Hi, schools and maker clubs keep asking us for a small quadcopter that pupils put together themselves from building-brick parts, then program, crash and rebuild. It should send video from the front and hold its place over the floor. Several should fly together, each reading codes on the floor and showing its colour to the class. Plan for 20,000 a year, at a build cost of 45 euros or less with the battery. It has to fit standard bricks: 8 mm pitch, studs 4.8 mm across and 1.8 high, pin holes of 4.9 mm, beams 7.8 high.

It must weigh less than 150 g, carry 10 g of the pupils' own bricks, and fly for 0.13 h, a bit under 8 minutes. Our school chargers are for 7.4 V two-cell lithium packs. The pack must come out by hand, protect itself, and have a V-0 flame-rated housing. The classroom tray gives each drone 210 x 210 x 75 mm. Control has to work across a 50 m sports hall. Landings will be rough: one foot may take five times the drone's weight. Things may pop apart, but they mustn't break. Pupils should be able to change a worn motor or a broken arm without tools. Finger guards will be sold separately, so leave them something to clip to.

We're a moulding shop with a small electronics line, and final assembly is handwork. Two limits: we can't fill polycarbonate walls under 1.0 mm, and there's no room on the benches for glue to cure.

The designer's answer:

**Eight minutes from a 7.4 V pack**

I size the rotors at the limit of the brief: 150 g plus 10 g of bricks is 1.57 N. With four propellers of 76 mm the swept area is 0.018 m², the air passes through them at √(1.57 / (2 × 1.2 × 0.018)) = 6 m/s, and the ideal hover power is about 9.5 W. Propellers of 55 mm would need 9.5 × 76/55 = 13 W, and cost more than a quarter of the flight time. Propellers of 90 mm would strike the battery, whose corner stands 43 mm from the rotor axis. So it is 76 mm, which clears the battery and the camera housing by about 5 mm.

I plan for 33 W in the motors, so 29 % of that has to reach the air. The front camera takes 1.5 W, and I estimate as much again for the rest of the electronics, so 0.13 h needs 36 × 0.13 = 4.7 Wh. Two lithium polymer cells of 0.6 Ah in series hold only 4.4 Wh and would be empty after 0.123 h. I take cells of 0.7 Ah, which hold 5.18 Wh and weigh 5 g more. Doubling them would add 35 g and break the mass limit.

Brushless motors would last longer, but each needs a three-phase controller. The cost aim settles that: four coreless brushed motors, 10 mm across and 20 long, each driven by one MOSFET, with the propeller straight on the 1.5 mm shaft. The motor gives 2 mN m per ampere and draws 9 A when blocked, so its winding has about 0.8 ohm. At 18,000 rpm it generates 3.8 V. A quarter of 33 W is then 1.6 A × (3.8 + 1.3) V, or 3.2 mN m, against 4 lasting and 5 at the 2.5 A current limit. With a charged pack that leaves about half as much thrust again for climbing and control, and less as the voltage falls. It is enough for a classroom and not for stunts.

The propellers' blades thin to 0.6 mm. Our presses can't fill polycarbonate there, so they are natural nylon. The bore is 0.07 mm smaller than the shaft and grips over about 3 mm. I estimate that the widest bore still holds 6.6 mN m when damp and warm; that needs a test.

**Arms made of bricks**

A one-piece frame would be cheaper to assemble, but one broken arm would scrap it and there would be nothing to build. I make each arm from a five-hole beam, a motor holder and a landing tray, the same at all four corners. The holder and a lug on the fuselage lie on top of the beam, and four friction pins join them. The tray closes the underside, and its own split post snaps into the beam's middle hole. Between tray and beam a channel 1.2 mm high takes the 0.8 mm motor leads.

For the hard landing I take 160 g (the mass limit and the bricks): 0.16 × 9.81 × 5 = 7.85 N on one foot. The foot's tip lies 43.9 mm outside the first fuselage pin, which makes 345 N mm. At that hole the beam has 2.3 mm of wall over a height of 6.2 between the counterbores, so 2.3 × 6.2² / 6 = 14.7 mm³ and about 23 MPa. PC-ABS yields near 50, which leaves a factor of two for the notch. The beam pivots on the lug's end and pulls on the inner pin with up to 7.85 × 40.2 / 11.7 = 27 N. The barbs slope at 45 degrees on both flanks, so a larger blow should pull them out before anything breaks.

The motor is pressed into a cup with a 10.4 mm bore. Only three ribs grip the can, with 0.08 mm of interference, and the wall springs between them, so a hand should be able to pull the motor out by the 8.7 mm of can that stand above the cup. Two ears and a tab on the cup take the clip of the finger guard.

**A battery that becomes the roof**

A battery under the belly would block the view of the floor. I put it on the deck instead, behind the camera housing. At the housing's height it would have room for cells of 0.6 Ah only, so it stands 3.2 mm higher, which is one brick plate. The studs of both keep to one grid, four wide and eight long, and a plate on the housing's front row makes up the step. The light module covers the middle, and the two rear rows carry the payload.

The pack goes down on the deck and slides 7.2 mm forward on to five contact blades: two for each pole at 7 A apiece, against 10 A at full throttle, and one for the charger's balance tap. Ramps on its ears and toes draw it down. A sprung latch rises 2.7 mm behind it; a finger presses it 3.1 mm to let the pack go. The spring gives about 1.3 N at rest and 4 N when pressed. The latch is polycarbonate, so the tail light shines through.

The pack's halves are flame-rated PC-ABS, welded ultrasonically, because glue would have to cure. Inside are the cells, with 1.8 mm left for swelling, and a board that opens the circuit over 4.28 V or under 2.8 V a cell, at 15 A or at 60 °C. Fuses back it up.

**Looking ahead, down and up**

The front camera slides up into two slots in the upper shell, and its lens, screwed in through the hood, shuts it in. Its 5 V × 0.3 A is 1.5 W in a closed block, so a bent aluminium sheet spreads the heat, and air passes from slots in the nose's belly to vents in the block's rear wall. A small optical-flow camera looks down through the belly and holds the position.

The floor codes are read by a flat unit under the belly, 11.6 mm off the floor. Its two pegs have different diameters, so it fits one way only. One four-wire cable feeds it from the left side, and another rises on the right to the light: four colour LEDs under a milky dome, on a brick plate that grips the battery's studs.

The control antenna is a quarter-wave wire. It hangs under the flight board and crosses the nose ahead of the board's edge, because copper above it would cost range.

**Moulds and boards**

At 20,000 a year every plastic piece is injection moulded: 80,000 beams from a tool with four impressions, 320,000 acetal pins from one with sixteen. Shells and arms are PC-ABS with drafted walls near 1 mm. The upper shell needs slides for the hood and the side holes, the lower one for its ports. The heat spreader is stamped, the latch spring is coiled from stainless wire, and the foam pads are die cut. The four boards are etched and placed on our own line. Motors, cells, cameras, plugs, the O-ring and the eight 1.7 × 6 screws are bought.

**Putting it together**

The flight board drops on two spigots in the lower shell, then the latch spring and the latch follow. The camera and lens go into the upper shell. Its lead has a loop, so I can plug it in with the shell held alongside; four screws from below close the fuselage. Then each arm is built and pushed up into its lug, its leads are laid, its tray snaps on, and the motors plug in at the side walls. The formation unit, propellers, battery and light follow. Nothing waits for glue: what isn't snapped, pressed, screwed, soldered or welded is taped, or caught between its neighbours. A pupil changes a motor by taking off the propeller and the tray, unplugging the leads and pulling the can out of its cup.

**Against the brief**

The model that follows doesn't yet have the guards or the charger lead asked for below; the guards hold up its release, and so does the lead if your chargers need it.

- Mass under 150 g: open. The pieces add up to about 142 g, which I set as the rating. The chips on the boards aren't in the model or that sum yet; they and the guards share the 8 g left, and must be added up before release. The first samples will be weighed with both.
- Tray of 210 × 210 × 75 mm: met as drawn, at 188 × 173 × 70 with the propellers at any angle; to be checked again with the guards.
- Payload of 10 g: to be tested; the motors have the torque on paper.
- Flight of 0.13 h: not shown, as the motors' 33 W is planned and not measured. If the protector opened in the air, it would drop the drone on someone. So the controller adds up the charge drawn and lands the drone with 8 % left, or at 3.2 V a cell at the latest. Until then it flies for 0.92 × 5.18 Wh / 36 W = 0.132 h, and the 8 % are good for another 41 s. The margin is under 2 %, so worn cells will fall short of it. Before release the motors' power and the cells' charge at 4.9 A must be measured; if the flight time falls short, the propellers must improve or the cells grow. Must worn packs last 0.13 h too? The power and the landing are to be tested in flight.
- Brick sizes and 7.4 V: met as drawn, with pitch 8, studs 4.8 × 1.8, beams 7.8 high, pin holes 4.88 to 4.96 with their draft, and two cells of 3.7 V. The school chargers may need an adapter for the pack's blade socket. If so, that lead must come with the drone; which plug do your chargers take? How other makers' pins sit in the 6.0 mm counterbores is to be tested.
- Video, holding its place, floor codes and colours: the cameras are there, the LEDs not yet in the model; to be tested in flight, several drones at once. The front camera's heat has still to be worked out.
- Programming: the flight board has a USB socket for it; the pupils' software isn't shown yet.
- Pack: for removal by hand the latch takes about 4 N, once the light's cable is unplugged; the pull of the contacts isn't known and has to be measured. For V-0 the PC-ABS grade must be rated at the 0.9 mm wall; that is to be checked. The protector's thresholds have to be checked against its data sheet.
- Hard landing: the beam holds on paper; pins, motor holder, lugs and tray are to be tested.
- Range of 50 m: to be tested.
- Walls and glue: met. The polycarbonate latch and dome keep at least 1.0 mm, and nothing has to cure. Whether the pack's PC-ABS fills 0.9 mm must be settled before its mould is cut.
- Tool-free repair: to be tested. No joint of the arms needs a tool, but the hand forces decide.
- A place for guards: met, by two ears and a tab on each cup. Without guards the propellers are bare. They can injure fingers and eyes, so even as a separate article a set must go to the school with every drone. It has still to be drawn and tried on the cups, within what the chips leave of the 8 g under the mass limit.
- 45 euros: not costed; that sum has to be done before release. Brushed motors, direct drive, four equal arms and only eight screws serve it. The price is brushes that wear.

design.py (build123d, millimetres) builds the pieces and their assembly, and ends with product, the parts list, where each made piece names the folder of its shop programs. Its other words: bodies: what moves as one, the first standing still; joins: how the copies of a body hold; joints: a tree, each at 0 in the pose drawn; after: joints that move first; holds_by: the pair that keeps a setting, or hand, or load; lifts_off: kept on by its weight, or free to be pulled out; followers: pushed along until they touch; springs: their two ends; cables: drawn only; order: each copy with the way it comes from, and how far; show: about six seconds of the product at work; limbs: a latch, tab or flap that bends as part of its piece; yearly: how many are made in a year; spec: the ratings, loads, sizes and flows of such a product; aside: pushed off its place meanwhile; drives: what moves each axis; tools: tool points with their payload; balances: it walks, flies, swims or balances; tolerances: datums, sizes and fits that matter, by piece. Part 1 of 2:

FILE: design.py
"""Buildable teaching quadcopter with a light module and a formation unit. The nose points to -y; +x is its left side."""
import functools
import math

from build123d import *


DRAFT = 1
FINE_DRAFT = 0.75  # on brick faces and ribs
SHUT_OFF = 3.5  # where steel shuts on steel
WALL = 1.1
FLOOR = 1.0
RIB = 1.0
PLAY = 0.1
GRIP = 0.04  # interference of a plug in its socket
CRUSH, CRUSH_ROOM = 0.1, 0.2  # press fits in plastic: interference on the crush ribs, and clearance between them
LEAD_IN, LEAD_ANGLE = 0.3, 12

# Building-brick standard (Technic pattern): studs, pin holes and beams
PITCH = 8
STUD_D, STUD_BORE, STUD_H, PLATE_H = 4.8, 3.0, 1.8, 3.2
HOLE_D, HOLE_FLARE, COUNTERBORE_D, COUNTERBORE_H = 4.9, 0.08, 6.0, 0.8
BEAM_W, BEAM_H, BEAM_HOLES = 7.4, 7.8, 5
RING_D, POCKET_W, POCKET_H = 7.4, 5.2, 3.0
PIN_D, PIN_BORE, PIN_COLLAR_D, PIN_COLLAR_H, PIN_GATE_FLAT = 4.8, 3.1, 5.8, 1.5, 2.5
PIN_SLOT_W, PIN_SLOT_L, PIN_RIB_W, PIN_RIB_L, PIN_RIB_GRIP = 1.2, 6.4, 0.8, 3.5, 0.07
PIN_SIDE_RIB_Y, PIN_SIDE_RIB_W, PIN_SIDE_RIB_Z, PIN_SIDE_RIB_L = 1.2, 0.7, 2.6, 2.8
BARB = 0.4
BARB_H = 2 * BARB

# Rotor pattern and arms; on an arm, y runs from the motor toward the fuselage
MOTOR_X, MOTOR_Y, ARM_ANGLE = 56, 48.3, 20
FIRST_HOLE = 10.8
ARM_HOLES = [FIRST_HOLE + k * PITCH for k in range(BEAM_HOLES)]
HOLDER_HOLES, POST_Y, LUG_HOLES = ARM_HOLES[:2], ARM_HOLES[2], ARM_HOLES[3:]
CORNERS = {"front left": (1, -1), "front right": (-1, -1), "rear right": (-1, 1), "rear left": (1, 1)}
BLADE_ANGLES = {"front left": 41, "front right": 122, "rear right": 56, "rear left": 137}

# Landing tray
FOOT_H, TRAY_H, TRAY_WALL, CHANNEL_H = 10.8, 2.9, 1.0, 1.2
FOOT_R, FOOT_TIP_R, FOOT_T, FOOT_TIP_T, FOOT_W, FOOT_TIP_W = 9.3, 9.1, 2.9, 1.3, 11.4, 9.8
TOOTH_L, TOOTH_PITCH, TEETH, TOOTH_ROWS = 1.2, 2.2, 4, (16.5, 37.5)
FOOT_WIDEST, FOOT_EDGE, LEAD_NOTCH_W = FOOT_H + 0.8, 1.4, 3.2
POST_BARB_W, POST_FLAT, POST_SLOT_L = 2.4, 1.7, 8.8

# Motor holder and motor
CUP_D, CUP_H, CUP_SKIRT_BORE, CUP_LEAD_HOLE = 13, 2 * BEAM_H, 10.4, 7
SEAT_D, SEAT_RIBS, SEAT_RIB_W, SEAT_GRIP = 10.4, 3, 1.2, 0.08
TAB_R, TAB_W, TAB_H, TAB_Z, CUP_EAR_H = 8.8, 4.6, 1.8, 10.2, 1.4
CUP_EAR = [(2.9, -4.6), (2.9, -7.9), (4.8, -6.9), (5.9, -2.4)]
MOTOR_D, MOTOR_L, MOTOR_PROUD, MOTOR_NOSE_D, MOTOR_NOSE_H = 10, 20, 8.7, 3.5, 0.5
MOTOR_VENT_D, MOTOR_VENT_R, MOTOR_VENTS, MOTOR_CAP_DEPTH = 1.1, 3.4, 6, 0.4
SHAFT_D, SHAFT_PROUD = 1.5, 6.5
MOTOR_SEAT = CUP_H + MOTOR_PROUD - MOTOR_L

# Propeller; blade rows are radius, leading edge, trailing edge, pitch angle, greatest thickness
HUB_D, HUB_H, HUB_LIFT, HUB_BAND, HUB_TOP_D = 7.2, 7.8, 1.2, (2.2, 5.0), 2.4
HUB_BOSS_D, HUB_ROOM_D, HUB_ROOM_H, HUB_GRIP, HUB_WEBS = 3.5, 5.1, 4.2, 0.07, 4
HUB_LEAD_IN, HUB_BORE_TOLERANCE = 2.2, 0.035
BLADE_Z, BLADE_CAMBER, BLADE_EDGE = 3.6, 0.04, 0.3
BLADE_FULLNESS = [(0, 0), (0.08, 0.75), (0.3, 1), (0.65, 0.95), (0.85, 0.7), (1, 0)]  # share of the chord, share of the thickness over that of the edges
BLADE = [(2.6, 1.9, 1.9, 32, 1.3), (5, 2.5, 3.5, 31, 1.15), (8.5, 3.1, 5.2, 28, 1.0), (13, 3.3, 5.7, 25, 0.85), (20.5, 3.1, 4.0, 21, 0.7), (29, 2.6, 2.4, 17, 0.6),
         (37.9, 2.1, 1.9, 14, 0.6)]  # natural nylon fills a blade of 0.6, and bears the push fit; the tip is no thinner

# Fuselage; heights count from each shell's underside
BODY_W, NOSE_Y, TAIL_Y, NOSE_R, TAIL_R, BODY_EDGE = 39.2, -38.1, 36.2, 8.5, 3.5, 0.7
SHOULDER_H, DECK_H, BAY_W = 7.0, 5.4, 30.4
BLOCK_W, BLOCK_FRONT, BLOCK_REAR, BLOCK_H, BLOCK_R, BLOCK_EDGE = 30.6, -37.9, -18.7, 25.2, 5, 1.2
STUD_COLUMNS, BLOCK_STUD_Y, BLOCK_STUD_ROWS, BATTERY_STUD_Y, BATTERY_STUD_ROWS = 4, -26, 2, 6, 6
LENS_Z, HOOD_W, HOOD_R, HOOD_WALL, HOOD_FLOOR_Y = 12.7, 21.6, 5, 1.8, -39
HOOD_RIM = [(-46.6, 12), (-46.3, 9.4), (-43.4, 6.4), (-41.2, 1.5), (-40.3, -5), (-40, -12)]  # y, height over the lens
RAIL_Y, RAIL_Z, RAIL_L, RAIL_T, RAIL_DROP, RAIL_POCKET, RAIL_TUBE_D = -2, 2.5, 39.2, 3.2, 1.4, 2.2, 6.8
RAIL_HOLES = [RAIL_Y + y - POST_Y for y in ARM_HOLES]
RAIL_DEPTH, BARB_ROOM_L, BARB_ROOM_W, RELIEF_W = BEAM_H - COUNTERBORE_H, 1.2, 4.8, 3
RAIL_PAD_Y, PAD_H, SEAM_W = -9, 0.25, 0.3
KEEPER_TOE_Y, KEEPER_TOP_Y, KEEPER_END_Y, KEEPER_H, KEEPER_T = 24.8, 27.6, 33.4, 5.2, 2.2
LIP_Y, LIP_END_Y, LIP_H, LIP_REACH, LIP_RAMP_L, LIP_RAMP_H = 30.2, 32.8, 3.0, 1.0, 1.3, 0.8
PORT_X, MOTOR_PORT_Y, EXTENSION_Y, USB_Y, PORT_PLAY = 18.7, 25.6, 1.3, 3.3, 0.3
USB_PORT_W, USB_PORT_H = 8.4, 3.2
VENT_X, VENT_Y, VENT_L, VENT_W, VENT_PITCH, VENTS = 4.5, 14.2, 8, 1.2, 3.4, 5
NOSE_VENT_X, NOSE_VENT_Y, NOSE_VENT_PITCH, NOSE_VENTS = 7.8, -30.5, 2.4, 3
BLOCK_VENT_W, BLOCK_VENT_PITCH, BLOCK_VENTS, AIR_WAY_W = 2.8, 4, 3, 6
BUTTON_AT, BUTTON_D, TONGUE_W, PIP_D, PIP_GAP = (0, 25), 4.4, 2.6, 1.6, 0.35
BUTTON_SLOT, TONGUE_L = 1, 8.5
STATUS_HOLE_AT, STATUS_HOLE_D = (-3.4, 19.6), 2
FLOW_Y, FLOW_HOLE_D = -28, 7
SCREWS = [(s * x, y) for x, y in ((7.4, -11.8), (14.5, 20.4)) for s in (1, -1)]
SHELL_KEYS = [(s * x, y) for x, y in ((10.9, NOSE_Y + WALL), (9.6, TAIL_Y - WALL)) for s in (1, -1)]
KEY_H, KEY_L = 1.5, 1.3
SPIGOTS, SPIGOT_D, SPIGOT_BOSS_D = [SCREWS[0], SCREWS[-1]], 3.5, 5

# Tapping screws 1.7 x 6 and their bosses
SCREW_D, SCREW_L, SCREW_HEAD_D, SCREW_HEAD_H = 1.7, 6, 3.2, 1.4
PILOT_D, PILOT_D_IN_PC, CLEAR_D, BOSS_D, WELL_D, WELL_BOSS_D = 1.4, 1.5, 2.0, 3.6, 3.6, 5.6

# Flight board and what it carries
BOARD_T, BOARD_LIFT, BOARD_W, BOARD_L, BOARD_NOSE_W, BOARD_NOSE_Y, BOARD_R, BOARD_HOLE_D = 1.0, 4.9, 36, 58.4, 22, -33.6, 1, 2.2
CAMERA_SOCKET_AT = (5.4, -27.6)
ANTENNA_AT, ANTENNA_D, ANTENNA_DROP, ANTENNA_REACH, ANTENNA_ARM = (-10.2, -26.8), 0.8, 3.3, 9.4, 20
HEADER_Y, HEADER_W, HEADER_T, HEADER_H, HEADER_WAY_W, HEADER_BACKING = -20.9, 11.4, 3.4, 12.6, 12.8, 2.5
CONTACTS, CONTACT_PITCH, CONTACT_T, CONTACT_H, CONTACT_L = 5, 2, 0.5, 2.6, 4.8
SWITCH_L, SWITCH_W, SWITCH_BODY_H, SWITCH_H, SWITCH_BUTTON_D, SWITCH_TRAVEL = 4.2, 3.2, 1.8, 2.5, 2.2, 0.2
FLOW_W, FLOW_H, FLOW_LENS_D, FLOW_LENS_H = 8, 3.2, 5.6, 1.4

# Wire-to-board connectors of 1.25 mm pitch (PicoBlade pattern) and micro-USB B
WAY_PITCH, SOCKET_L, SOCKET_H, SOCKET_MARGIN, SOCKET_WALL, SOCKET_DEPTH, PLUG_PROUD, PLUG_KEY = 1.25, 5.5, 3.5, 1.5, 0.45, 3.2, 1.6, 0.8
USB_W, USB_L, USB_H, USB_MOUTH_W, USB_MOUTH_H, USB_DEPTH, USB_FLARE, USB_FLARE_L = 7.5, 5.6, 2.5, 6.9, 1.85, 4.1, 0.25, 0.6

# Cameras
LENS_D, LENS_FACE_Y, LENS_HEAD_L, LENS_GLASS_D, LENS_THREAD_D, LENS_THREAD_L = 12.8, -39.4, 4.2, 5.6, 8, 4.6
CAMERA_Y, CAMERA_W, CAMERA_H, CAMERA_MOUNT_W, CAMERA_MOUNT_L, CAMERA_RIB_X, CAMERA_RIB_T, CAMERA_RIB_H = -28.6, 26, 22, 12, 5.8, 11.4, 1.2, 6.2
CAMERA_BEAD_X, CAMERA_BEAD_W, CAMERA_GRIP, FOCUS_RING_T = 12.2, 0.6, 0.06, 1
SPREADER_T, SPREADER_W, SPREADER_LOW, SPREADER_HIGH, SPREADER_WING, SPREADER_HOLE_AT, SPREADER_HOLE_D = 0.5, 27.7, -8.5, 4.5, 6.8, (8.5, -2), 2
VISION_W, VISION_H, VISION_LENS_D, VISION_LENS_H = 9.6, 2.6, 9, 1.7

# Battery pack; heights count from its underside. The case stands on the base's energy director, and sinks by WELD_SINK as that melts
RIDGE_W, RIDGE_H, WELD_SINK = 0.5, 0.3, 0.2
# The pack ends one brick plate above the camera block
BATTERY_W, BATTERY_FRONT, BATTERY_H, BATTERY_SEAM, BATTERY_R, BATTERY_EDGE, BATTERY_TAIL_EDGE = 30, -18.9, BLOCK_H - DECK_H + PLATE_H + WELD_SINK, 13.6, 1.5, 0.8, 3
RECESS_X, RECESS_Y, RECESS_H, EAR_Y, EAR_L = 14, 23, 5.5, 32.9, 5
EAR_RAMP_L, EAR_NOSE_H, PACK_WALL = 3.2, 0.8, 0.9
TOE_X, TOE_W, TOE_L, TOE_H = 8.6, 2.2, 1.8, 1.4
JACK_W, JACK_H, JACK_L, JACK_Z = 10.8, 5, 5, 3
CELL_L, CELL_W, CELL_T, CELL_Y, CELL_TAB_X, CELL_TAB_W, CELL_TAB_T = 42, 25.5, 9.6, 11.2, 8.6, 4, 0.2
# Welded, the pack is 21.2 high inside: two cells, two tapes of 0.1, and 1.8 (9.4 %) for the cells to swell
CELL_LEVELS = [PACK_WALL + k * CELL_T for k in (0.5, 1.5)]
TAB_SLOT_L, TAB_SLOT_W, TAB_PROUD = 5, 1, 1.2
PACK_BOARD_Y, PACK_BOARD_W, PACK_BOARD_H, PACK_BOARD_T, PACK_RIB_X = -12, 27, 20.8, 0.8, 12.4
PACK_KEYS_Y, PACK_KEY_X, END_KEY_X = (-4, 8, 19), 13.1, 11.2
FOAM_W, FOAM_H, FOAM_T, FOAM_R, FOAM_Z = 20, 9, 4, 1, 13
INSULATOR_W, INSULATOR_H, INSULATOR_T = 12, 19, 3

# Battery latch, which the tail light shines through
LATCH_W, LATCH_H, LATCH_CATCH, LATCH_T, LATCH_TRAVEL, LATCH_PLAY = 10, 8.6, 2.7, 2.4, 3.1, 0.4
LATCH_RIBS, LATCH_RIB_PITCH, LATCH_RIB_H, LATCH_RIB_PROUD = 4, 2, 1.0, 0.4
FLANGE_W, FLANGE_T, FLANGE_DROP, SHELF_Z, SHELF_L, CHEEK_H, GUIDE_H = 13.2, 1.05, 3.1, 3.4, 3.2, 2.5, 10
SPRING_D, SPRING_WIRE, SPRING_COILS, SPRING_FREE, SPRING_Y, SPRING_PIN_D, SPRING_PIN_H = 2.8, 0.35, 10, 11.3, 32.2, 1.9, 6.2

# Formation unit; heights count from its underside
UNIT_W, UNIT_L, UNIT_H, UNIT_R, UNIT_PORT_Y = 38.6, 33, 9.2, 3, -9
UNIT_SLOT_Y, UNIT_SLOT_L, UNIT_SLOT_SHORT, UNIT_SLOT_W, UNIT_SLOT_R = 11.3, 27, 15, 6, 1.6
UNIT_BOARD_LIFT, UNIT_BOARD_W, UNIT_BOARD_FRONT, UNIT_BOARD_REAR, THIN_BOARD_T = 4.6, 36, -15, 11.5, 0.8
PEG_X, PEG_H, PEG_RIB_W, UNIT_KEY_H = 9.2, 3.2, 0.6, 4
PEGS = {(PEG_X, 0): 4.4, (-PEG_X, 0): BOSS_D}  # two diameters, so that the unit fits one way only

# Light module
LIGHT_W, LIGHT_H, LIGHT_R, LIGHT_EDGE, LIGHT_Y, LIGHT_NOTCH_W = 40, 9.4, 8.6, 2.6, -6, 10
MOUNT_W, MOUNT_L, MOUNT_H, MOUNT_R, MOUNT_RING_D, MOUNT_RIB_W = 31.2, 23.8, 3.2, 1.2, 7, 0.5
MOUNT_RIBS, MOUNT_LEAD_IN = 2, 0.9
LIGHT_SCREWS = [(PITCH, PITCH / 2), (-PITCH, -PITCH / 2)]  # their heads lie between the battery's studs
LIGHT_SOCKET_X = -20.4

# Levels over the floor
BEAM_Z = FOOT_H + TRAY_WALL + CHANNEL_H
BELLY_Z = BEAM_Z + BEAM_H
UPPER_Z = BELLY_Z + BEAM_H + PLAY
BOARD_Z = BELLY_Z + BOARD_LIFT
MOTOR_Z = BEAM_Z + CUP_H + MOTOR_PROUD
BATTERY_Z = UPPER_Z + DECK_H
LATCH_Z = BATTERY_Z + LATCH_CATCH - LATCH_H
LIGHT_Z = BATTERY_Z + BATTERY_H + MOUNT_H
UNIT_Z = BELLY_Z - UNIT_H
UNIT_RIM = UNIT_H - FLOOR - PLAY
SPRING_FITTED = LATCH_Z + SHELF_Z - BELLY_Z - FLOOR
BATTERY_TRAVEL = LIP_Y - RECESS_Y
HEADER_TOP = BOARD_Z + BOARD_T + HEADER_H - UPPER_Z
BATTERY_NOTCH_Y = TAIL_Y - LATCH_T - LATCH_PLAY
PACK_BOARD_Z = PACK_WALL + PACK_BOARD_H / 2
TAB_SLOT_ROWS = [z - PACK_BOARD_Z - (TAB_SLOT_W - CELL_TAB_T) / 2 + PLAY for z in CELL_LEVELS]  # a tab lies along its slot's upper side
CASE_Z = BATTERY_SEAM + RIDGE_H
TUBE_END = BODY_W / 2 - RAIL_DEPTH
CHIP_BACK_Y = CAMERA_Y + 2 * BOARD_T

STANDING = (Align.CENTER, Align.CENTER, Align.MIN)
HANGING = (Align.CENTER, Align.CENTER, Align.MAX)
SIDES = (1, -1)


def up(z):
    return Plane.XY.offset(z)


def down(z):
    """A plane that looks down and keeps y."""
    return Plane((0, 0, z), x_dir=(-1, 0, 0), z_dir=(0, 0, -1))


def forward(y, z=0):
    """A plane that looks toward the nose."""
    return Plane((0, y, z), x_dir=(1, 0, 0), z_dir=(0, -1, 0))


def rearward(y, z=0):
    return Plane((0, y, z), x_dir=(-1, 0, 0), z_dir=(0, 1, 0))


def outline(plane, width, front, rear, front_r=0, rear_r=0):
    """A rectangle about the centre line, with a radius at each end."""
    with BuildSketch(plane) as sketch:
        with Locations((0, (front + rear) / 2)):
            Rectangle(width, rear - front)
        for end, radius in ((0, front_r), (-1, rear_r)):
            if radius:
                fillet(sketch.vertices().group_by(Axis.Y)[end], radius)
    return sketch.sketch


def pair(plane, inner, outer, front, rear):
    """A rectangle on each side of the centre line."""
    with BuildSketch(plane) as sketch:
        with Locations([(s * (inner + outer) / 2, (front + rear) / 2) for s in SIDES]):
            Rectangle(outer - inner, rear - front)
    return sketch.sketch


def discs(plane, d, places):
    with BuildSketch(plane) as sketch:
        with Locations(places):
            Circle(d / 2)
    return sketch.sketch


def stadium(plane, width, first, last):
    """A beam's outline round its first and last hole."""
    with BuildSketch(plane) as sketch:
        with Locations((0, (first + last) / 2)):
            SlotCenterToCenter(last - first, width, rotation=90)
    return sketch.sketch


def pocket(plane, first, last, first_d=RING_D):
    """The waisted pocket between the rings of two holes."""
    with BuildSketch(plane) as sketch:
        with Locations((0, (first + last) / 2)):
            Rectangle(POCKET_W, last - first)
        for y, d in ((first, first_d), (last, RING_D)):
            with Locations((0, y)):
                Circle(d / 2, mode=Mode.SUBTRACT)
        fillet(sketch.vertices(), 0.25)
    return sketch.sketch


def beam_voids(holes):
    """Counterbored pin holes through a beam's height, and the pockets between them."""
    with BuildPart() as voids:
        places, face = [(0, y) for y in holes], down(BEAM_H)
        extrude(discs(face, COUNTERBORE_D, places), COUNTERBORE_H, taper=SHUT_OFF)
        for first, last in zip(holes, holes[1:]):
            extrude(pocket(face, first, last), POCKET_H, taper=FINE_DRAFT)
        extrude(discs(face, HOLE_D + HOLE_FLARE, places), BEAM_H / 2, taper=FINE_DRAFT)
        mirror(about=up(BEAM_H / 2))
    return voids.part


def studs(top, y, rows):
    """Hollow studs on the brick grid; their roots reach into the wall below."""
    with BuildPart() as field:
        with Locations((0, y, top)):
            with GridLocations(PITCH, PITCH, STUD_COLUMNS, rows):
                Cylinder(STUD_D / 2, STUD_H, align=STANDING)
                Cylinder(STUD_BORE / 2, STUD_H, align=STANDING, mode=Mode.SUBTRACT)
                Cylinder(STUD_D / 2, PACK_WALL * 0.8, align=HANGING)
    return field.part


def barbs(tip):
    """The two crescents that snap into a counterbore. Both flanks slope at 45 degrees, so a hand or a crash pulls them out again."""
    with BuildPart() as hooks:
        with Locations([(0, s * BARB, tip - BARB) for s in SIDES]):
            Cone(PIN_D / 2 - BARB, PIN_D / 2, BARB, align=HANGING)
            Cone(PIN_D / 2, PIN_D / 2 - BARB, BARB, align=STANDING)
    return hooks.part


def ribbed_bore(d, depth, rib_w, rib_l, count=3, lead_in=LEAD_IN):
    """A bore that clears its pin but for its crush ribs, which reach up to its end."""
    start = depth - rib_l
    with BuildPart() as ribs:
        with BuildSketch(up(start)):
            with PolarLocations(0, count):
                Rectangle(d, rib_w, align=(Align.MIN, Align.CENTER))
            Circle((d - CRUSH) / 2, mode=Mode.SUBTRACT)
        extrude(amount=rib_l)
        with Locations((0, 0, start)):
            Cone(d / 2 + CRUSH_ROOM, (d - CRUSH) / 2, lead_in, align=STANDING, mode=Mode.SUBTRACT)
    with BuildPart() as bore:
        extrude(discs(up(0), d + CRUSH_ROOM, [(0, 0)]), depth, taper=FINE_DRAFT)
        add(ribs.part, mode=Mode.SUBTRACT)
    return bore.part


def pilot(d, depth):
    """The cored hole for a tapping screw, with its lead-in."""
    with BuildPart() as hole:
        extrude(discs(up(0), d, [(0, 0)]), depth, taper=FINE_DRAFT)
        Cone(SCREW_D / 2 + PLAY / 2, d / 2 - PLAY / 2, LEAD_IN, align=STANDING)
    return hole.part


def across(points, first, last):
    """An outline in y and z, drawn out along x from first to last."""
    with BuildPart() as prism:
        with BuildSketch(Plane.YZ.offset(first)):
            Polygon(*points, align=None)
        extrude(amount=last - first, dir=(1, 0, 0))
    return prism.part


def funnel(y, z, width, depth, reach):
    """The lead-in at the mouth of a board's slot; depth is negative if the slot opens upward."""
    mouth, throat = width / 2 + LEAD_IN + PLAY, width / 2
    return across([(y - mouth, z), (y + mouth, z), (y + throat, z + depth), (y - throat, z + depth)], -reach, reach)


def arm_place(corner, z=0):
    sx, sy = CORNERS[corner]
    return Location((sx * MOTOR_X, sy * MOTOR_Y, z), sx * (90 + sy * ARM_ANGLE))


def socket_width(ways):
    return (ways - 1) * WAY_PITCH + 2 * SOCKET_MARGIN


# ---------------------------------------------------------------- arms

def make_arm_beam():
    with BuildPart() as beam:
        holes = [y - POST_Y for y in ARM_HOLES]
        extrude(stadium(down(BEAM_H), BEAM_W, holes[0], holes[-1]), BEAM_H, taper=FINE_DRAFT)
        add(beam_voids(holes), mode=Mode.SUBTRACT)
    return beam.part


def make_friction_pin():
    tip = BEAM_H - PLAY / 2
    with BuildPart() as pin:
        Cylinder(PIN_D / 2, tip - BARB_H, align=STANDING)
        Cylinder(PIN_COLLAR_D / 2, PIN_COLLAR_H / 2, align=STANDING)
        with Locations((PIN_GATE_FLAT, 0)):
            Box(PIN_COLLAR_D, PIN_COLLAR_D, PIN_COLLAR_H, align=(Align.MIN, Align.CENTER, Align.CENTER), mode=Mode.SUBTRACT)  # flat for the gate
        add(barbs(tip))
        with Locations((0, 0, BEAM_H / 2)):
            Box(PIN_RIB_W, HOLE_D + PIN_RIB_GRIP, PIN_RIB_L)  # friction ribs take up the play
        with BuildSketch(up(PIN_SIDE_RIB_Z - PIN_SIDE_RIB_L / 2)):  # four more beside the slot steady it the other way
            with GridLocations(0, 2 * PIN_SIDE_RIB_Y, 1, 2):
                Rectangle(PIN_COLLAR_D, PIN_SIDE_RIB_W)
            Circle((HOLE_D + HOLE_FLARE) / 2, mode=Mode.INTERSECT)
        extrude(amount=PIN_SIDE_RIB_L)
        Hole(PIN_BORE / 2)
        with Locations((0, 0, tip)):
            Box(PIN_COLLAR_D, PIN_SLOT_W, PIN_SLOT_L, align=HANGING, mode=Mode.SUBTRACT)
        mirror(about=Plane.XY)
    return pin.part


def make_motor_holder():
    with BuildPart() as holder:
        extrude(discs(down(CUP_H), CUP_D, [(0, 0)]), CUP_H, taper=FINE_DRAFT)
        extrude(stadium(down(CUP_H), BEAM_W, 0, HOLDER_HOLES[-1]), BEAM_H, taper=FINE_DRAFT)
        with BuildSketch(down(CUP_H)) as ears:  # two ears and a tab take the clip of a propeller guard
            Polygon(*CUP_EAR, align=None)
            fillet(ears.vertices().sort_by(Axis.Y)[:2], 0.6)
            mirror(about=Plane.YZ)
        extrude(amount=CUP_EAR_H, taper=SHUT_OFF)
        extrude(outline(down(TAB_Z + TAB_H), TAB_W, -TAB_R, -MOTOR_D / 2, 0.8), TAB_H, taper=SHUT_OFF)
        with Locations((0, 0, BEAM_H)):
            add(beam_voids(HOLDER_HOLES), mode=Mode.SUBTRACT)
        extrude(pocket(down(CUP_H), 0, FIRST_HOLE, CUP_D - 4 * PLAY - LEAD_IN), POCKET_H, taper=FINE_DRAFT, mode=Mode.SUBTRACT)
        # the cup's wall springs between three ribs, so that a hand can change the motor; the leads pass the ledge under it
        extrude(discs(down(CUP_H), SEAT_D, [(0, 0)]), CUP_H - MOTOR_SEAT, taper=FINE_DRAFT, mode=Mode.SUBTRACT)
        grip = (MOTOR_D - SEAT_GRIP) / 2
        with BuildPart(mode=Mode.PRIVATE) as rib:
            with BuildSketch(Plane.XZ):
                Polygon((grip, MOTOR_SEAT), (grip + LEAD_IN, MOTOR_SEAT), (grip + LEAD_IN, CUP_H - LEAD_IN), (grip, CUP_H - 2), align=None)
            revolve(axis=Axis.Z, revolution_arc=math.degrees(SEAT_RIB_W / grip))
        with PolarLocations(0, SEAT_RIBS, start_angle=90 - math.degrees(SEAT_RIB_W / grip) / 2):
            add(rib.part)
        extrude(discs(up(0), CUP_SKIRT_BORE, [(0, 0)]), MOTOR_SEAT - FLOOR, taper=DRAFT, mode=Mode.SUBTRACT)
        Hole(CUP_LEAD_HOLE / 2)
    return holder.part


def tray_plan(plane, margin):
    with BuildSketch(plane) as plan:
        Circle(CUP_D / 2 + margin)
        with Locations((0, ARM_HOLES[-1] / 2)):
            SlotCenterToCenter(ARM_HOLES[-1], BEAM_W + 2 * margin, rotation=90)
        fillet(plan.vertices().filter_by_position(Axis.Y, 1, CUP_D), 2.5 - margin)
    return plan.sketch


def foot():
    """The curved blade that the tray stands on."""
    top = FOOT_H + TRAY_H
    with BuildPart() as blade:
        with BuildSketch(Plane.XZ) as section:
            Polygon((FOOT_TIP_R - FOOT_TIP_T, 0), (FOOT_TIP_R, 0), (FOOT_R, FOOT_WIDEST), (FOOT_R - PLAY, top),
                    (FOOT_R - FOOT_T, top), (FOOT_R - FOOT_T, FOOT_WIDEST), align=None)
            fillet(section.vertices().group_by(Axis.Y)[-1].sort_by(Axis.X)[-1], FOOT_EDGE)
        revolve(axis=Axis.Z, revolution_arc=-180)
        with BuildSketch(Plane.XZ) as front:
            flank = [(FOOT_TIP_W / 2, 0), (FOOT_W / 2, FOOT_WIDEST), (FOOT_W / 2 - PLAY, top)]
            Polygon(*flank, *[(-x, z) for x, z in flank[::-1]], align=None)
            fillet(front.vertices().group_by(Axis.Y)[0], 0.8)
        extrude(amount=2 * FOOT_R, mode=Mode.INTERSECT)
    return blade.part


def post_windows():
    """The windows in the tray's floor through which the undersides of the post's barbs are moulded."""
    height = BELLY_Z - PLAY / 2 - BARB_H - FOOT_H
    lean, reach = height * math.tan(math.radians(SHUT_OFF)), PIN_D / 2 + BARB + PLAY / 2
    with BuildPart() as windows:
        loft([outline(up(FOOT_H), POST_BARB_W + PLAY + 2 * lean, POST_Y + POST_FLAT - PLAY, POST_Y + reach + lean),
              outline(up(FOOT_H + height), POST_BARB_W + PLAY, POST_Y + POST_FLAT, POST_Y + reach)])
        mirror(about=rearward(POST_Y))
    return windows.part


def make_landing_tray():
    top, floor, tip = FOOT_H + TRAY_H, FOOT_H + TRAY_WALL, BELLY_Z - PLAY / 2
    with BuildPart() as tray:
        extrude(tray_plan(down(top), PLAY + TRAY_WALL), TRAY_H)
        fillet(tray.edges().group_by(Axis.Z)[0], 0.6)
        add(foot())
        extrude(tray_plan(up(floor), PLAY), TRAY_H, mode=Mode.SUBTRACT)
        # teeth and a rib carry the beam and the cup over the motor leads
        with Locations([(0, y, floor) for y in TOOTH_ROWS]):
            with GridLocations(BEAM_W + 4 * PLAY - TOOTH_L, TOOTH_PITCH, 2, TEETH):
                Box(TOOTH_L + 2 * PLAY, TRAY_WALL, CHANNEL_H, align=STANDING)
        extrude(outline(up(floor), RIB, -CUP_D / 2 - 2 * PLAY, -CUP_LEAD_HOLE / 2), CHANNEL_H - PLAY)
        extrude(outline(up(floor), LEAD_NOTCH_W, ARM_HOLES[-1], ARM_HOLES[-1] + BEAM_W), TRAY_H, mode=Mode.SUBTRACT)
        # the split post snaps into the beam's middle hole
        with Locations((0, POST_Y, floor)):
            Cylinder(PIN_D / 2, tip - BARB_H - floor, align=STANDING)
        with BuildPart(mode=Mode.PRIVATE) as head:
            add(barbs(tip))
            Box(POST_BARB_W, PIN_COLLAR_D, tip, align=STANDING, mode=Mode.INTERSECT)
            with Locations((0, 0, tip - BARB_H)):
                Cone(PIN_D / 2 - PLAY, PIN_D / 2 - BARB - PLAY, BARB_H, align=STANDING)
        with Locations((0, POST_Y)):
            add(head.part)
        add(post_windows(), mode=Mode.SUBTRACT)
        extrude(outline(down(tip), PIN_COLLAR_D, POST_Y - PIN_SLOT_W / 2, POST_Y + PIN_SLOT_W / 2), POST_SLOT_L, taper=FINE_DRAFT, mode=Mode.SUBTRACT)
    return tray.part


def make_motor_can():
    with BuildPart() as can:
        Cylinder(MOTOR_D / 2, MOTOR_L, align=HANGING)
        fillet(can.edges().group_by(Axis.Z)[-1], 0.5)
        with PolarLocations(MOTOR_VENT_R, MOTOR_VENTS):
            Hole(MOTOR_VENT_D / 2, 1.5)
        Cylinder(MOTOR_NOSE_D / 2, MOTOR_NOSE_H, align=STANDING)  # seat of the front bush
        with Locations((0, 0, -MOTOR_L)):
            Hole(MOTOR_D / 2 - 0.5, MOTOR_CAP_DEPTH)  # the brush cap lies inside the rim
        Hole(SHAFT_D / 2 + 0.03, MOTOR_L - 2)
    return can.part


def make_motor_shaft():
    with BuildPart() as shaft:
        with Locations((0, 0, SHAFT_PROUD)):
            Cylinder(SHAFT_D / 2, SHAFT_PROUD + MOTOR_L - 3, align=HANGING)
        chamfer(shaft.edges().group_by(Axis.Z)[-1], 0.15)
    return shaft.part


def camber_line(row, share):
    """y and z of the blade's middle surface, at a share of the chord from the leading edge."""
    _, lead, trail, angle, _ = row
    y = -lead + share * (lead + trail)
    return y, BLADE_Z - y * math.tan(math.radians(angle)) + BLADE_CAMBER * (lead + trail) * 4 * share * (1 - share)


def blade_section(row):
    points = [camber_line(row, share) for share, _ in BLADE_FULLNESS]
    *_, angle, thickness = row
    halves = [(BLADE_EDGE + fullness * (thickness - BLADE_EDGE)) / 2 / math.cos(math.radians(angle)) for _, fullness in BLADE_FULLNESS]
    back, face = ([(y, z + s * half) for (y, z), half in zip(points, halves)] for s in SIDES)
    with BuildSketch(Plane.YZ.offset(row[0])) as section:
        with BuildLine():
            Spline(back)
            Line(back[-1], face[-1])
            Spline(face[::-1])
            Line(face[0], back[0])
        make_face()
    return section.sketch


@functools.cache
def make_propeller_cw():
    low, high = HUB_BAND
    with BuildPart() as blade:
        loft([blade_section(row) for row in BLADE])
    with BuildPart() as propeller:
        with BuildSketch(Plane.XZ):
            with BuildLine():
                Polyline((HUB_TOP_D / 2, HUB_H), (0, HUB_H), (0, 0), (HUB_D / 2 - PLAY, 0), (HUB_D / 2, low), (HUB_D / 2, high))
                TangentArc((HUB_D / 2, high), (HUB_TOP_D / 2, HUB_H), tangent=(0, 1))
            make_face()
        revolve(axis=Axis.Z)
        with PolarLocations(0, 2):
            add(blade.part)
        with BuildSketch():  # the hub is cored between webs
            Circle(HUB_ROOM_D / 2)
            Circle(HUB_BOSS_D / 2, mode=Mode.SUBTRACT)
            with PolarLocations(0, HUB_WEBS // 2, angular_range=180):
                Rectangle(HUB_D, RIB, mode=Mode.SUBTRACT)
        extrude(amount=HUB_ROOM_H, taper=FINE_DRAFT, mode=Mode.SUBTRACT)
        bore = (SHAFT_D - HUB_GRIP) / 2  # grips the motor shaft all round, also when damp and warm; the shaft bottoms in it
        Cylinder(bore, SHAFT_PROUD - HUB_LIFT, align=STANDING, mode=Mode.SUBTRACT)
        Cone(bore + LEAD_IN / 2, bore, HUB_LEAD_IN, align=STANDING, mode=Mode.SUBTRACT)  # a long lead-in lets a thumb push it on
    return propeller.part


def make_propeller_ccw():
    with BuildPart() as propeller:
        add(make_propeller_cw())
        mirror(about=Plane.XZ, mode=Mode.REPLACE)
    return propeller.part


# ---------------------------------------------------------------- fuselage

def body_plan(plane, inset=0):
    return outline(plane, BODY_W - 2 * inset, NOSE_Y + inset, TAIL_Y - inset, NOSE_R - inset, TAIL_R - inset)


def block_plan(plane, inset=0):
    return outline(plane, BLOCK_W - 2 * inset, BLOCK_FRONT + inset, BLOCK_REAR - inset, BLOCK_R - inset)


def ports(side, reach=WALL + LEAD_IN):
    """The windows in one side wall of the lower shell: two motor ports, and the extension or the USB port."""
    wall = Plane.YZ.offset(side * (BODY_W / 2 - reach))
    with BuildSketch(wall) as windows:
        for y, ways in [(-MOTOR_PORT_Y, 2), (MOTOR_PORT_Y, 2)] + [(EXTENSION_Y, 4)] * (side > 0):
            with Locations((y, BOARD_LIFT - SOCKET_H / 2 + PLAY)):
                RectangleRounded(socket_width(ways) + 3 * PORT_PLAY, SOCKET_H + PORT_PLAY, PORT_PLAY)
        if side < 0:
            with Locations((USB_Y, BOARD_LIFT - USB_H / 2)):
                RectangleRounded(USB_PORT_W, USB_PORT_H, 1.2)
    return windows.sketch


def port_channels(side):
    """Shallow grooves from the rim down to each window let the sockets' mouths pass"""
    with BuildPart() as channels:
        for window in ports(side).faces():
            box = window.bounding_box()
            with BuildSketch(up(BEAM_H)):
                with Locations((side * (PORT_X + 1.5 * PLAY - WALL / 2), box.center().Y)):
                    Rectangle(WALL, box.size.Y)
            extrude(amount=box.center().Z - BEAM_H, taper=FINE_DRAFT)
    return channels.part


def button_slot():
    """The keyhole slot that leaves the power button on a springy tongue."""
    with BuildSketch() as slot:
        with Locations(BUTTON_AT):
            for grow, mode in ((BUTTON_SLOT, Mode.ADD), (0, Mode.SUBTRACT)):
                Circle(BUTTON_D / 2 + grow, mode=mode)
                Rectangle(TONGUE_L, TONGUE_W + 2 * grow, align=(Align.MAX, Align.CENTER), mode=mode)
    return slot.sketch


def rim_notches():
    """The side rails of the upper shell dip into the side walls, and the latch into the tail."""
    with BuildPart() as notches:
        extrude(pair(down(BEAM_H), BODY_W / 2 - 2 * WALL, BODY_W / 2 + WALL, RAIL_Y - RAIL_L / 2 - 2 * PLAY, RAIL_Y + RAIL_L / 2 + 2 * PLAY), RAIL_DROP, taper=SHUT_OFF)
        extrude(outline(down(BEAM_H), LATCH_W + 0.8, TAIL_Y - 2 * WALL, TAIL_Y + WALL), BELLY_Z + BEAM_H - LATCH_Z + LATCH_TRAVEL, taper=SHUT_OFF)
    return notches.part


def make_lower_fuselage():
    with BuildPart() as lug:
        extrude(stadium(down(BEAM_H), BEAM_W, *LUG_HOLES), BEAM_H, taper=FINE_DRAFT)
    with BuildPart() as root:  # inside the shell a lug's flanks lean the other way
        extrude(stadium(up(0), BEAM_W + LEAD_IN, *LUG_HOLES), BEAM_H, taper=FINE_DRAFT)
    with BuildPart() as roots:
        with Locations([arm_place(corner) for corner in CORNERS]):
            add(root.part)
        extrude(body_plan(up(FLOOR / 2), WALL / 2), BEAM_H, mode=Mode.INTERSECT)
    with BuildPart() as shell:
        extrude(body_plan(down(BEAM_H)), BEAM_H, taper=DRAFT)
        fillet(shell.edges().group_by(Axis.Z)[0], BODY_EDGE)
        extrude(body_plan(down(BEAM_H), WALL), BEAM_H - FLOOR, taper=DRAFT, mode=Mode.SUBTRACT)
        add(roots.part)
        with Locations([arm_place(corner) for corner in CORNERS]):
            add(lug.part)
            add(beam_voids(LUG_HOLES), mode=Mode.SUBTRACT)
        add(rim_notches(), mode=Mode.SUBTRACT)
        # keys inside the nose and the tail locate the upper shell
        for x, y in SHELL_KEYS:
            with BuildSketch(up(FLOOR)):
                with Locations((x, y)):
                    Rectangle(RIB + 2 * PLAY, 2 * KEY_L)
                add(body_plan(up(0), WALL - PLAY), mode=Mode.INTERSECT)
            extrude(amount=BEAM_H - FLOOR, taper=FINE_DRAFT)
            with BuildSketch(up(BEAM_H)):
                with Locations((x, y - math.copysign(KEY_L - RIB / 2 - PLAY, y))):
                    Rectangle(RIB, RIB)
            extrude(amount=KEY_H, taper=LEAD_ANGLE)
        # screw wells carry the flight board, and spigots on two of them locate it
        extrude(discs(up(FLOOR), WELL_BOSS_D, SCREWS), BOARD_LIFT - FLOOR, taper=DRAFT)
        extrude(discs(up(BOARD_LIFT), SPIGOT_D, SPIGOTS), BOARD_T - 2 * PLAY)
        chamfer(shell.edges(Select.LAST).group_by(Axis.Z)[-1], LEAD_IN)
        extrude(discs(up(0), WELL_D + PLAY, SCREWS), BOARD_LIFT - FLOOR, taper=DRAFT, mode=Mode.SUBTRACT)
        with Locations(SCREWS):
            Hole(CLEAR_D / 2, BOARD_LIFT + BOARD_T)
        # press sockets for the formation unit's pegs
        for place, d in PEGS.items():
            extrude(discs(up(FLOOR), d + 2 * WALL + PLAY, [place]), PEG_H - FLOOR, taper=DRAFT)
            with Locations(place):
                add(ribbed_bore(d, PEG_H, PEG_RIB_W, PEG_H - LEAD_IN), mode=Mode.SUBTRACT)
        # guides of the battery latch and the pin of its spring
        guide_y = TAIL_Y - LATCH_T - 2 * PLAY
        extrude(pair(up(FLOOR), LATCH_W / 2 - RIB, FLANGE_W / 2, guide_y - WALL - PLAY, guide_y), GUIDE_H, taper=FINE_DRAFT)
        extrude(discs(up(FLOOR), SPRING_PIN_D, [(0, SPRING_Y)]), SPRING_PIN_H, taper=DRAFT)
        # power button, status light, vents and the window of the optical-flow camera
        extrude(button_slot(), FLOOR, mode=Mode.SUBTRACT)
        extrude(discs(up(FLOOR), PIP_D, [BUTTON_AT]), BOARD_LIFT - SWITCH_H - FLOOR - PIP_GAP)
        with BuildSketch():
            with Locations((VENT_X, VENT_Y)):
                with GridLocations(VENT_PITCH, 0, VENTS, 1):
                    SlotOverall(VENT_L, VENT_W, rotation=-45)
            with Locations([(s * NOSE_VENT_X, NOSE_VENT_Y) for s in SIDES]):  # air for the front camera
                with GridLocations(NOSE_VENT_PITCH, 0, NOSE_VENTS, 1):
                    SlotOverall(VENT_L, VENT_W, rotation=90)
            with Locations(STATUS_HOLE_AT):
                Circle(STATUS_HOLE_D / 2)
            with Locations((0, FLOW_Y)):
                Circle(FLOW_HOLE_D / 2)
        extrude(amount=FLOOR, mode=Mode.SUBTRACT)
        for s in SIDES:
            extrude(ports(s), 2 * WALL, dir=(s, 0, 0), mode=Mode.SUBTRACT)
            add(port_channels(s), mode=Mode.SUBTRACT)
    return shell.part


def hood():
    """The lens hood, with a visor at its top."""
    half, root, beyond = HOOD_W / 2, BLOCK_FRONT + WALL, HOOD_RIM[0][0] - WALL
    rim = [(y, LENS_Z + z) for y, z in HOOD_RIM]
    with BuildPart() as visor:
        extrude(outline(forward(root, LENS_Z), HOOD_W, -half, half, HOOD_R, HOOD_R), root - beyond, taper=1.5)
        mouth, corner = half - HOOD_WALL + LEAD_IN, HOOD_R - HOOD_WALL
        extrude(outline(rearward(beyond, LENS_Z), 2 * mouth, -mouth, mouth, corner, corner), HOOD_FLOOR_Y - beyond, taper=3, mode=Mode.SUBTRACT)
        with BuildSketch(Plane.YZ):
            with BuildLine():
                Spline(rim)
                Polyline(rim[-1], (beyond - WALL, rim[-1][1]), (beyond - WALL, rim[0][1]), rim[0])
            make_face()
        extrude(amount=HOOD_W, both=True, mode=Mode.SUBTRACT)
        fillet(visor.faces().filter_by(GeomType.EXTRUSION).edges(), 0.5)
    return visor.part


def rail_voids():
    """Five pin holes of one side rail, along -z from its face. They end open inside the shell, where a pin's barbs spring out."""
    places = [(0, y) for y in RAIL_HOLES]
    with BuildPart() as voids:
        extrude(discs(down(0), HOLE_D, places), RAIL_DEPTH + LEAD_IN)
        extrude(discs(down(0), COUNTERBORE_D, places), COUNTERBORE_H, taper=SHUT_OFF)
        for first, last in zip(RAIL_HOLES, RAIL_HOLES[1:]):
            extrude(pocket(down(0), first, last), RAIL_POCKET, taper=FINE_DRAFT)
    return voids.part


def tube_section():
    """A pin hole's wall inside the shell: round below, and spreading up into the deck."""
    r, top = RAIL_TUBE_D / 2, DECK_H - WALL / 2 - RAIL_Z
    with BuildSketch() as section:
        with BuildLine():
            ThreePointArc((-r, 0), (0, -r), (r, 0))
            Polyline((r, 0), (r + PLAY, top), (-r - PLAY, top), (-r, 0))
        make_face()
    return section.sketch


def lip_profile(overrun=0):
    """A keeper's lip from the side: its underside rises at the rear, and draws the battery's ear down."""
    low, top = DECK_H + LIP_H, DECK_H + KEEPER_H
    return [(LIP_Y - overrun, low), (LIP_END_Y - LIP_RAMP_L, low), (LIP_END_Y + overrun, low + LIP_RAMP_H * (1 + overrun / LIP_RAMP_L)),
            (LIP_END_Y + overrun, top), (LIP_Y - overrun, top)]


def keeper():
    """The left one of the two hooks that hold the battery's ears."""
    top, side = DECK_H + KEEPER_H, BAY_W / 2
    with BuildPart() as hook:
        with BuildSketch(Plane.YZ.offset(side)) as profile:
            Polygon((KEEPER_TOE_Y, SHOULDER_H), (KEEPER_END_Y + PLAY, SHOULDER_H), (KEEPER_END_Y, top), (KEEPER_TOP_Y, top), align=None)
            fillet(profile.vertices().group_by(Axis.Y)[-1], 0.5)
        extrude(amount=KEEPER_T)
        extrude(pair(up(SHOULDER_H), side - WALL, side + KEEPER_T, 0, TAIL_Y), top - SHOULDER_H, taper=8, mode=Mode.INTERSECT)
        add(across(lip_profile(), side - LIP_REACH, side))
    return hook.part


def lens_opening():
    with BuildPart() as opening:
        extrude(discs(rearward(HOOD_FLOOR_Y, LENS_Z), LENS_D + 2 * PLAY, [(0, 0)]), BLOCK_FRONT + 2 * WALL - HOOD_FLOOR_Y)
        extrude(discs(rearward(HOOD_FLOOR_Y, LENS_Z), LENS_D + 2 * (PLAY + LEAD_IN), [(0, 0)]), LEAD_IN + PLAY, taper=45)
    return opening.part


def deck_openings():
    """Ways for the contact header, the battery's toes and the latch, room for the pins' barbs, vents and the windows under the keepers"""
    ceiling, inside = DECK_H - WALL, BLOCK_REAR - 2 * WALL
    with BuildPart() as openings:
        extrude(pair(up(ceiling), BAY_W / 2 - LIP_REACH - LEAD_IN - PLAY, BAY_W / 2 + LEAD_IN + PLAY / 2, LIP_Y - LEAD_IN - PLAY, LIP_END_Y + LEAD_IN + PLAY),
                WALL + LIP_H + LIP_RAMP_H + LEAD_IN, taper=SHUT_OFF)
        add(across(lip_profile(WALL), -BODY_W / 2, BODY_W / 2), mode=Mode.SUBTRACT)
        extrude(outline(up(ceiling), HEADER_WAY_W, inside, HEADER_Y + HEADER_T / 2 + CONTACT_L + LEAD_IN), HEADER_TOP + LEAD_IN - ceiling, taper=SHUT_OFF)
        with BuildSketch(up(HEADER_TOP)):  # the camera's warm air leaves by the gap ahead of the battery
            with Locations((0, BLOCK_REAR - WALL / 2)):
                with GridLocations(BLOCK_VENT_PITCH, 0, BLOCK_VENTS, 1):
                    Rectangle(BLOCK_VENT_W, 3 * WALL)
        extrude(amount=BLOCK_H - 2 * WALL - HEADER_TOP, taper=SHUT_OFF)
        extrude(pair(up(ceiling), TOE_X - TOE_W / 2 - 0.4, TOE_X + TOE_W / 2 + 0.4, inside, BLOCK_REAR + LEAD_IN), WALL + TOE_H + 2 * PLAY, taper=SHUT_OFF)
        for y in RAIL_HOLES:
            extrude(pair(up(ceiling), TUBE_END - BARB_ROOM_L, TUBE_END, y - BARB_ROOM_W / 2, y + BARB_ROOM_W / 2), WALL + 2 * PLAY, taper=DRAFT)
        extrude(outline(up(0), LATCH_W + 3 * LATCH_PLAY, TAIL_Y - LATCH_T - 0.5, TAIL_Y + WALL), DECK_H, taper=SHUT_OFF)
    return openings.part


def deck_reliefs():
    """Under the battery the deck is open over each pin hole, where it would be too thin to fill"""
    with BuildPart() as reliefs:
        for y in RAIL_HOLES:
            extrude(pair(down(DECK_H), TUBE_END - LEAD_IN, BAY_W / 2 - LEAD_IN, max(y - RELIEF_W / 2, BLOCK_REAR), y + RELIEF_W / 2), WALL, taper=DRAFT)
    return reliefs.part


def header_backing():
    """Two angles from the camera block's roof stand behind the contact header, and take the push of the battery; air passes between them"""
    roof, low, face = BLOCK_H - WALL, HEADER_TOP - HEADER_BACKING, HEADER_Y - HEADER_T / 2 - 2 * PLAY
    with BuildPart() as angles:
        extrude(pair(down(roof), AIR_WAY_W / 2, HEADER_WAY_W / 2 + WALL + PLAY, face - WALL - PLAY, BLOCK_REAR - WALL + LEAD_IN), roof - low, taper=FINE_DRAFT)
        extrude(outline(up(low), HEADER_WAY_W, face, BLOCK_REAR), roof - low, taper=FINE_DRAFT, mode=Mode.SUBTRACT)
    return angles.part

def camera_slots():
    """A slot in each side of the camera block. Beads in it grip the camera's board, which stops at the slot's end"""
    roof, middle, wall = BLOCK_H - WALL, CAMERA_Y + BOARD_T / 2, BLOCK_W / 2 - WALL + LEAD_IN
    mouth, end, half = roof - CAMERA_RIB_H, LENS_Z + CAMERA_H / 2, BOARD_T / 2 + 2 * PLAY
    with BuildPart() as slots:
        extrude(pair(down(roof), CAMERA_RIB_X, wall, middle - half - CAMERA_RIB_T, middle + half + CAMERA_RIB_T), CAMERA_RIB_H, taper=FINE_DRAFT)
        extrude(outline(up(mouth), 2 * BLOCK_W, middle - half, middle + half), end - mouth, taper=FINE_DRAFT, mode=Mode.SUBTRACT)
        extrude(pair(up(mouth), CAMERA_BEAD_X - CAMERA_BEAD_W / 2, CAMERA_BEAD_X + CAMERA_BEAD_W / 2, middle - half, middle + half), end - mouth)
        extrude(outline(up(mouth), BLOCK_W, CAMERA_Y + CAMERA_GRIP / 2, CAMERA_Y + BOARD_T - CAMERA_GRIP / 2), end - mouth, mode=Mode.SUBTRACT)
        add(funnel(middle, mouth, BOARD_T - CAMERA_GRIP, KEY_H, BLOCK_W), mode=Mode.SUBTRACT)
    return slots.part


def shoulder_rooms():
    """The shoulders are hollow ahead of the side rails and behind them."""
    with BuildPart() as rooms:
        extrude(body_plan(up(0), WALL), SHOULDER_H - WALL, taper=DRAFT)
        with BuildSketch():
            add(outline(up(0), 2 * BODY_W, 2 * NOSE_Y, RAIL_Y - RAIL_L / 2 - WALL / 2))
            add(pair(up(0), BAY_W / 2 + WALL + 2 * PLAY, BODY_W, RAIL_Y + RAIL_L / 2 + WALL / 2, 2 * TAIL_Y))
        extrude(amount=SHOULDER_H, taper=DRAFT, mode=Mode.INTERSECT)
    return rooms.part


def make_upper_fuselage():
    side, ceiling, roof = BODY_W / 2, DECK_H - WALL, BLOCK_H - WALL
    rail_front, rail_rear = RAIL_Y - RAIL_L / 2, RAIL_Y + RAIL_L / 2
    with BuildPart() as block:
        extrude(block_plan(up(0)), BLOCK_H, taper=DRAFT)
        fillet(block.edges().group_by(Axis.Z)[-1].sort_by(Axis.Y)[:-1], BLOCK_EDGE)
    with BuildPart() as tubes:
        with BuildSketch(Plane.YZ.offset(TUBE_END - PLAY)):
            with Locations([(y, RAIL_Z) for y in RAIL_HOLES]):
                add(tube_section())
        extrude(amount=side - RAIL_T - TUBE_END + LEAD_IN + PLAY)
        mirror(about=Plane.YZ)
        extrude(outline(up(ceiling), 2 * TUBE_END, NOSE_Y, TAIL_Y), WALL, taper=DRAFT, mode=Mode.SUBTRACT)
        extrude(outline(down(ceiling), 2 * TUBE_END, NOSE_Y, TAIL_Y), BEAM_H, taper=-DRAFT, mode=Mode.SUBTRACT)
    with BuildPart() as shell:
        extrude(body_plan(up(0)), SHOULDER_H, taper=DRAFT)
        fillet(shell.edges().group_by(Axis.Z)[-1], BODY_EDGE)
        extrude(outline(up(DECK_H), BAY_W, BLOCK_REAR - WALL, TAIL_Y + WALL), SHOULDER_H, mode=Mode.SUBTRACT)
        add(block.part)
        add(hood())
        add(studs(BLOCK_H, BLOCK_STUD_Y, BLOCK_STUD_ROWS))
        for front, rear in ((RAIL_PAD_Y, rail_rear), (KEEPER_TOE_Y + LEAD_IN, KEEPER_END_Y)):
            extrude(pair(up(SHOULDER_H - BODY_EDGE), BAY_W / 2 + LEAD_IN, side - LEAD_IN, front, rear), BODY_EDGE + PAD_H)
        add(keeper())
        add(mirror(keeper(), Plane.YZ, mode=Mode.PRIVATE))
        extrude(body_plan(up(0), WALL), ceiling, taper=DRAFT, mode=Mode.SUBTRACT)
        add(shoulder_rooms(), mode=Mode.SUBTRACT)
        extrude(block_plan(up(0), WALL), roof, taper=DRAFT, mode=Mode.SUBTRACT)
        # side rails, each with five pin holes
        extrude(pair(down(0), side - RAIL_T + LEAD_IN, side, rail_front, rail_rear), RAIL_DROP - PLAY, taper=SHUT_OFF)
        extrude(pair(down(ceiling), side - RAIL_T, side - LEAD_IN, rail_front - PLAY, rail_rear + PLAY), ceiling, taper=DRAFT)
        extrude(pair(down(0), side - RAIL_T + PLAY, side - WALL - LEAD_IN, rail_front + PLAY, rail_rear - PLAY), RAIL_DROP - PLAY, taper=SHUT_OFF)
        # a column in each rear corner of the camera block stands over the first pin hole's wall
        extrude(pair(down(roof), TUBE_END - LEAD_IN - PLAY, BLOCK_W / 2 - WALL + LEAD_IN, rail_front - LEAD_IN, BLOCK_REAR - WALL + LEAD_IN), roof - ceiling, taper=FINE_DRAFT)
        add(tubes.part)
        with Locations([Location((s * side, 0, RAIL_Z), (0, s * 90, 0)) for s in SIDES]):
            add(rail_voids(), mode=Mode.SUBTRACT)
        extrude(pair(up(0), side - SEAM_W, side + WALL, rail_rear, rail_rear + SEAM_W), BLOCK_H, mode=Mode.SUBTRACT)
        extrude(outline(up(SHOULDER_H - SEAM_W), BODY_W, rail_rear, rail_rear + SEAM_W), WALL, mode=Mode.SUBTRACT)
        add(lens_opening(), mode=Mode.SUBTRACT)
        add(camera_slots())
        # screw bosses press the flight board down
        boss_end = BOARD_Z + BOARD_T - UPPER_Z
        with BuildPart():
            for place in SCREWS:
                extrude(discs(up(boss_end), SPIGOT_BOSS_D if place in SPIGOTS else BOSS_D, [place]), SHOULDER_H - WALL - boss_end, taper=-FINE_DRAFT)
            extrude(outline(up(ceiling), BAY_W + WALL, NOSE_Y, TAIL_Y), SHOULDER_H, mode=Mode.SUBTRACT)
        with Locations([(x, y, boss_end) for x, y in SCREWS]):
            add(pilot(PILOT_D, SCREW_L - FLOOR), mode=Mode.SUBTRACT)
        add(header_backing())
        add(deck_openings(), mode=Mode.SUBTRACT)
        add(deck_reliefs(), mode=Mode.SUBTRACT)
    return shell.part


def make_battery_latch():
    """Origin: the lower edge of its ribbed face."""
    flange_top = UPPER_Z + DECK_H - WALL - LATCH_Z
    pocket_half = SPRING_D / 2 + 2 * PLAY
    with BuildPart() as latch:
        extrude(outline(rearward(-LATCH_T), FLANGE_W, -FLANGE_DROP, flange_top), FLANGE_T)
        extrude(outline(rearward(-LATCH_T), LATCH_W, 0, LATCH_H, 0.4, 0.4), LATCH_T - LATCH_RIB_PROUD)
        with BuildSketch(rearward(-LATCH_RIB_PROUD, LATCH_H / 2)):
            with GridLocations(0, LATCH_RIB_PITCH, 1, LATCH_RIBS):
                Rectangle(LATCH_W - 2 * LEAD_IN, LATCH_RIB_H)
        extrude(amount=2 * LATCH_RIB_PROUD, taper=15)
        with BuildSketch(forward(-LATCH_T, SHELF_Z)):  # seat of the spring
            with Locations((0, -CHEEK_H)):
                Rectangle(2 * (pocket_half + WALL), CHEEK_H + WALL, align=(Align.CENTER, Align.MIN))
            Rectangle(2 * pocket_half, CHEEK_H, align=(Align.CENTER, Align.MAX), mode=Mode.SUBTRACT)
        extrude(amount=SHELF_L, taper=FINE_DRAFT)
    return latch.part


def make_latch_spring():
    with BuildPart() as spring:
        Cylinder(SPRING_D / 2, SPRING_FITTED, align=STANDING)
        Hole(SPRING_D / 2 - SPRING_WIRE)
    return spring.part


def make_screw():
    with BuildPart() as screw:
        with BuildSketch(Plane.XZ):
            Polygon((0, -SCREW_L), (0.15, -SCREW_L), (SCREW_D / 2, 0.8 * SCREW_D - SCREW_L), (SCREW_D / 2, 0), (SCREW_HEAD_D / 2, 0),
                    (SCREW_HEAD_D / 2, 0.6 * SCREW_HEAD_H), (0.35 * SCREW_HEAD_D, SCREW_HEAD_H), (0, SCREW_HEAD_H), align=None)
        revolve(axis=Axis.Z)
        with BuildSketch(down(SCREW_HEAD_H)):  # cross recess
            Rectangle(SCREW_D, 0.4)
            Rectangle(0.4, SCREW_D)
        extrude(amount=SCREW_HEAD_H / 2, mode=Mode.SUBTRACT)
    return screw.part


# ---------------------------------------------------------------- boards, connectors and cameras

def make_flight_board():
    with BuildPart() as board:
        with BuildSketch() as plan:
            Rectangle(BOARD_W, BOARD_L)
            with Locations((0, BOARD_NOSE_Y)):
                Rectangle(BOARD_NOSE_W, -BOARD_NOSE_Y, align=(Align.CENTER, Align.MIN))
            fillet(plan.vertices(), BOARD_R)
            with Locations(SCREWS):
                Circle(BOARD_HOLE_D / 2, mode=Mode.SUBTRACT)
            with Locations(SPIGOTS):
                Circle(SPIGOT_D / 2 + PLAY, mode=Mode.SUBTRACT)
        extrude(amount=BOARD_T)
    return board.part


def plug_section(plane, ways):
    """The keyed outline that a plug and its socket share."""
    with BuildSketch(plane) as section:
        with Locations((0, SOCKET_H / 2)):
            Rectangle(socket_width(ways) - 2 * SOCKET_WALL, SOCKET_H - 2 * SOCKET_WALL)
        with Locations((0, SOCKET_H - SOCKET_WALL)):
            Rectangle(PLUG_KEY, SOCKET_WALL)
    return section.sketch


def socket(ways):
    """Origin: the middle of its mouth, on the board; the mouth looks to -y."""
    with BuildPart() as housing:
        extrude(outline(up(0), socket_width(ways), 0, SOCKET_L), SOCKET_H)
        extrude(plug_section(rearward(0), ways), SOCKET_DEPTH, mode=Mode.SUBTRACT)
    return housing.part


def plug(ways):
    with BuildPart() as housing:
        extrude(plug_section(rearward(-PLUG_PROUD), ways), PLUG_PROUD + SOCKET_DEPTH)
        extrude(outline(rearward(-PLUG_PROUD, SOCKET_H / 2), socket_width(ways), -SOCKET_H / 3, SOCKET_H / 3), SOCKET_WALL)  # finger grip
        extrude(outline(rearward(0, SOCKET_H / 2), socket_width(ways) - 2 * SOCKET_WALL + GRIP, -PLUG_KEY / 2, PLUG_KEY / 2), SOCKET_DEPTH / 2)  # friction ribs
    return housing.part


def make_motor_socket():
    return socket(2)


def make_motor_plug():
    return plug(2)


def make_cable_socket():
    return socket(4)


def make_cable_plug():
    return plug(4)
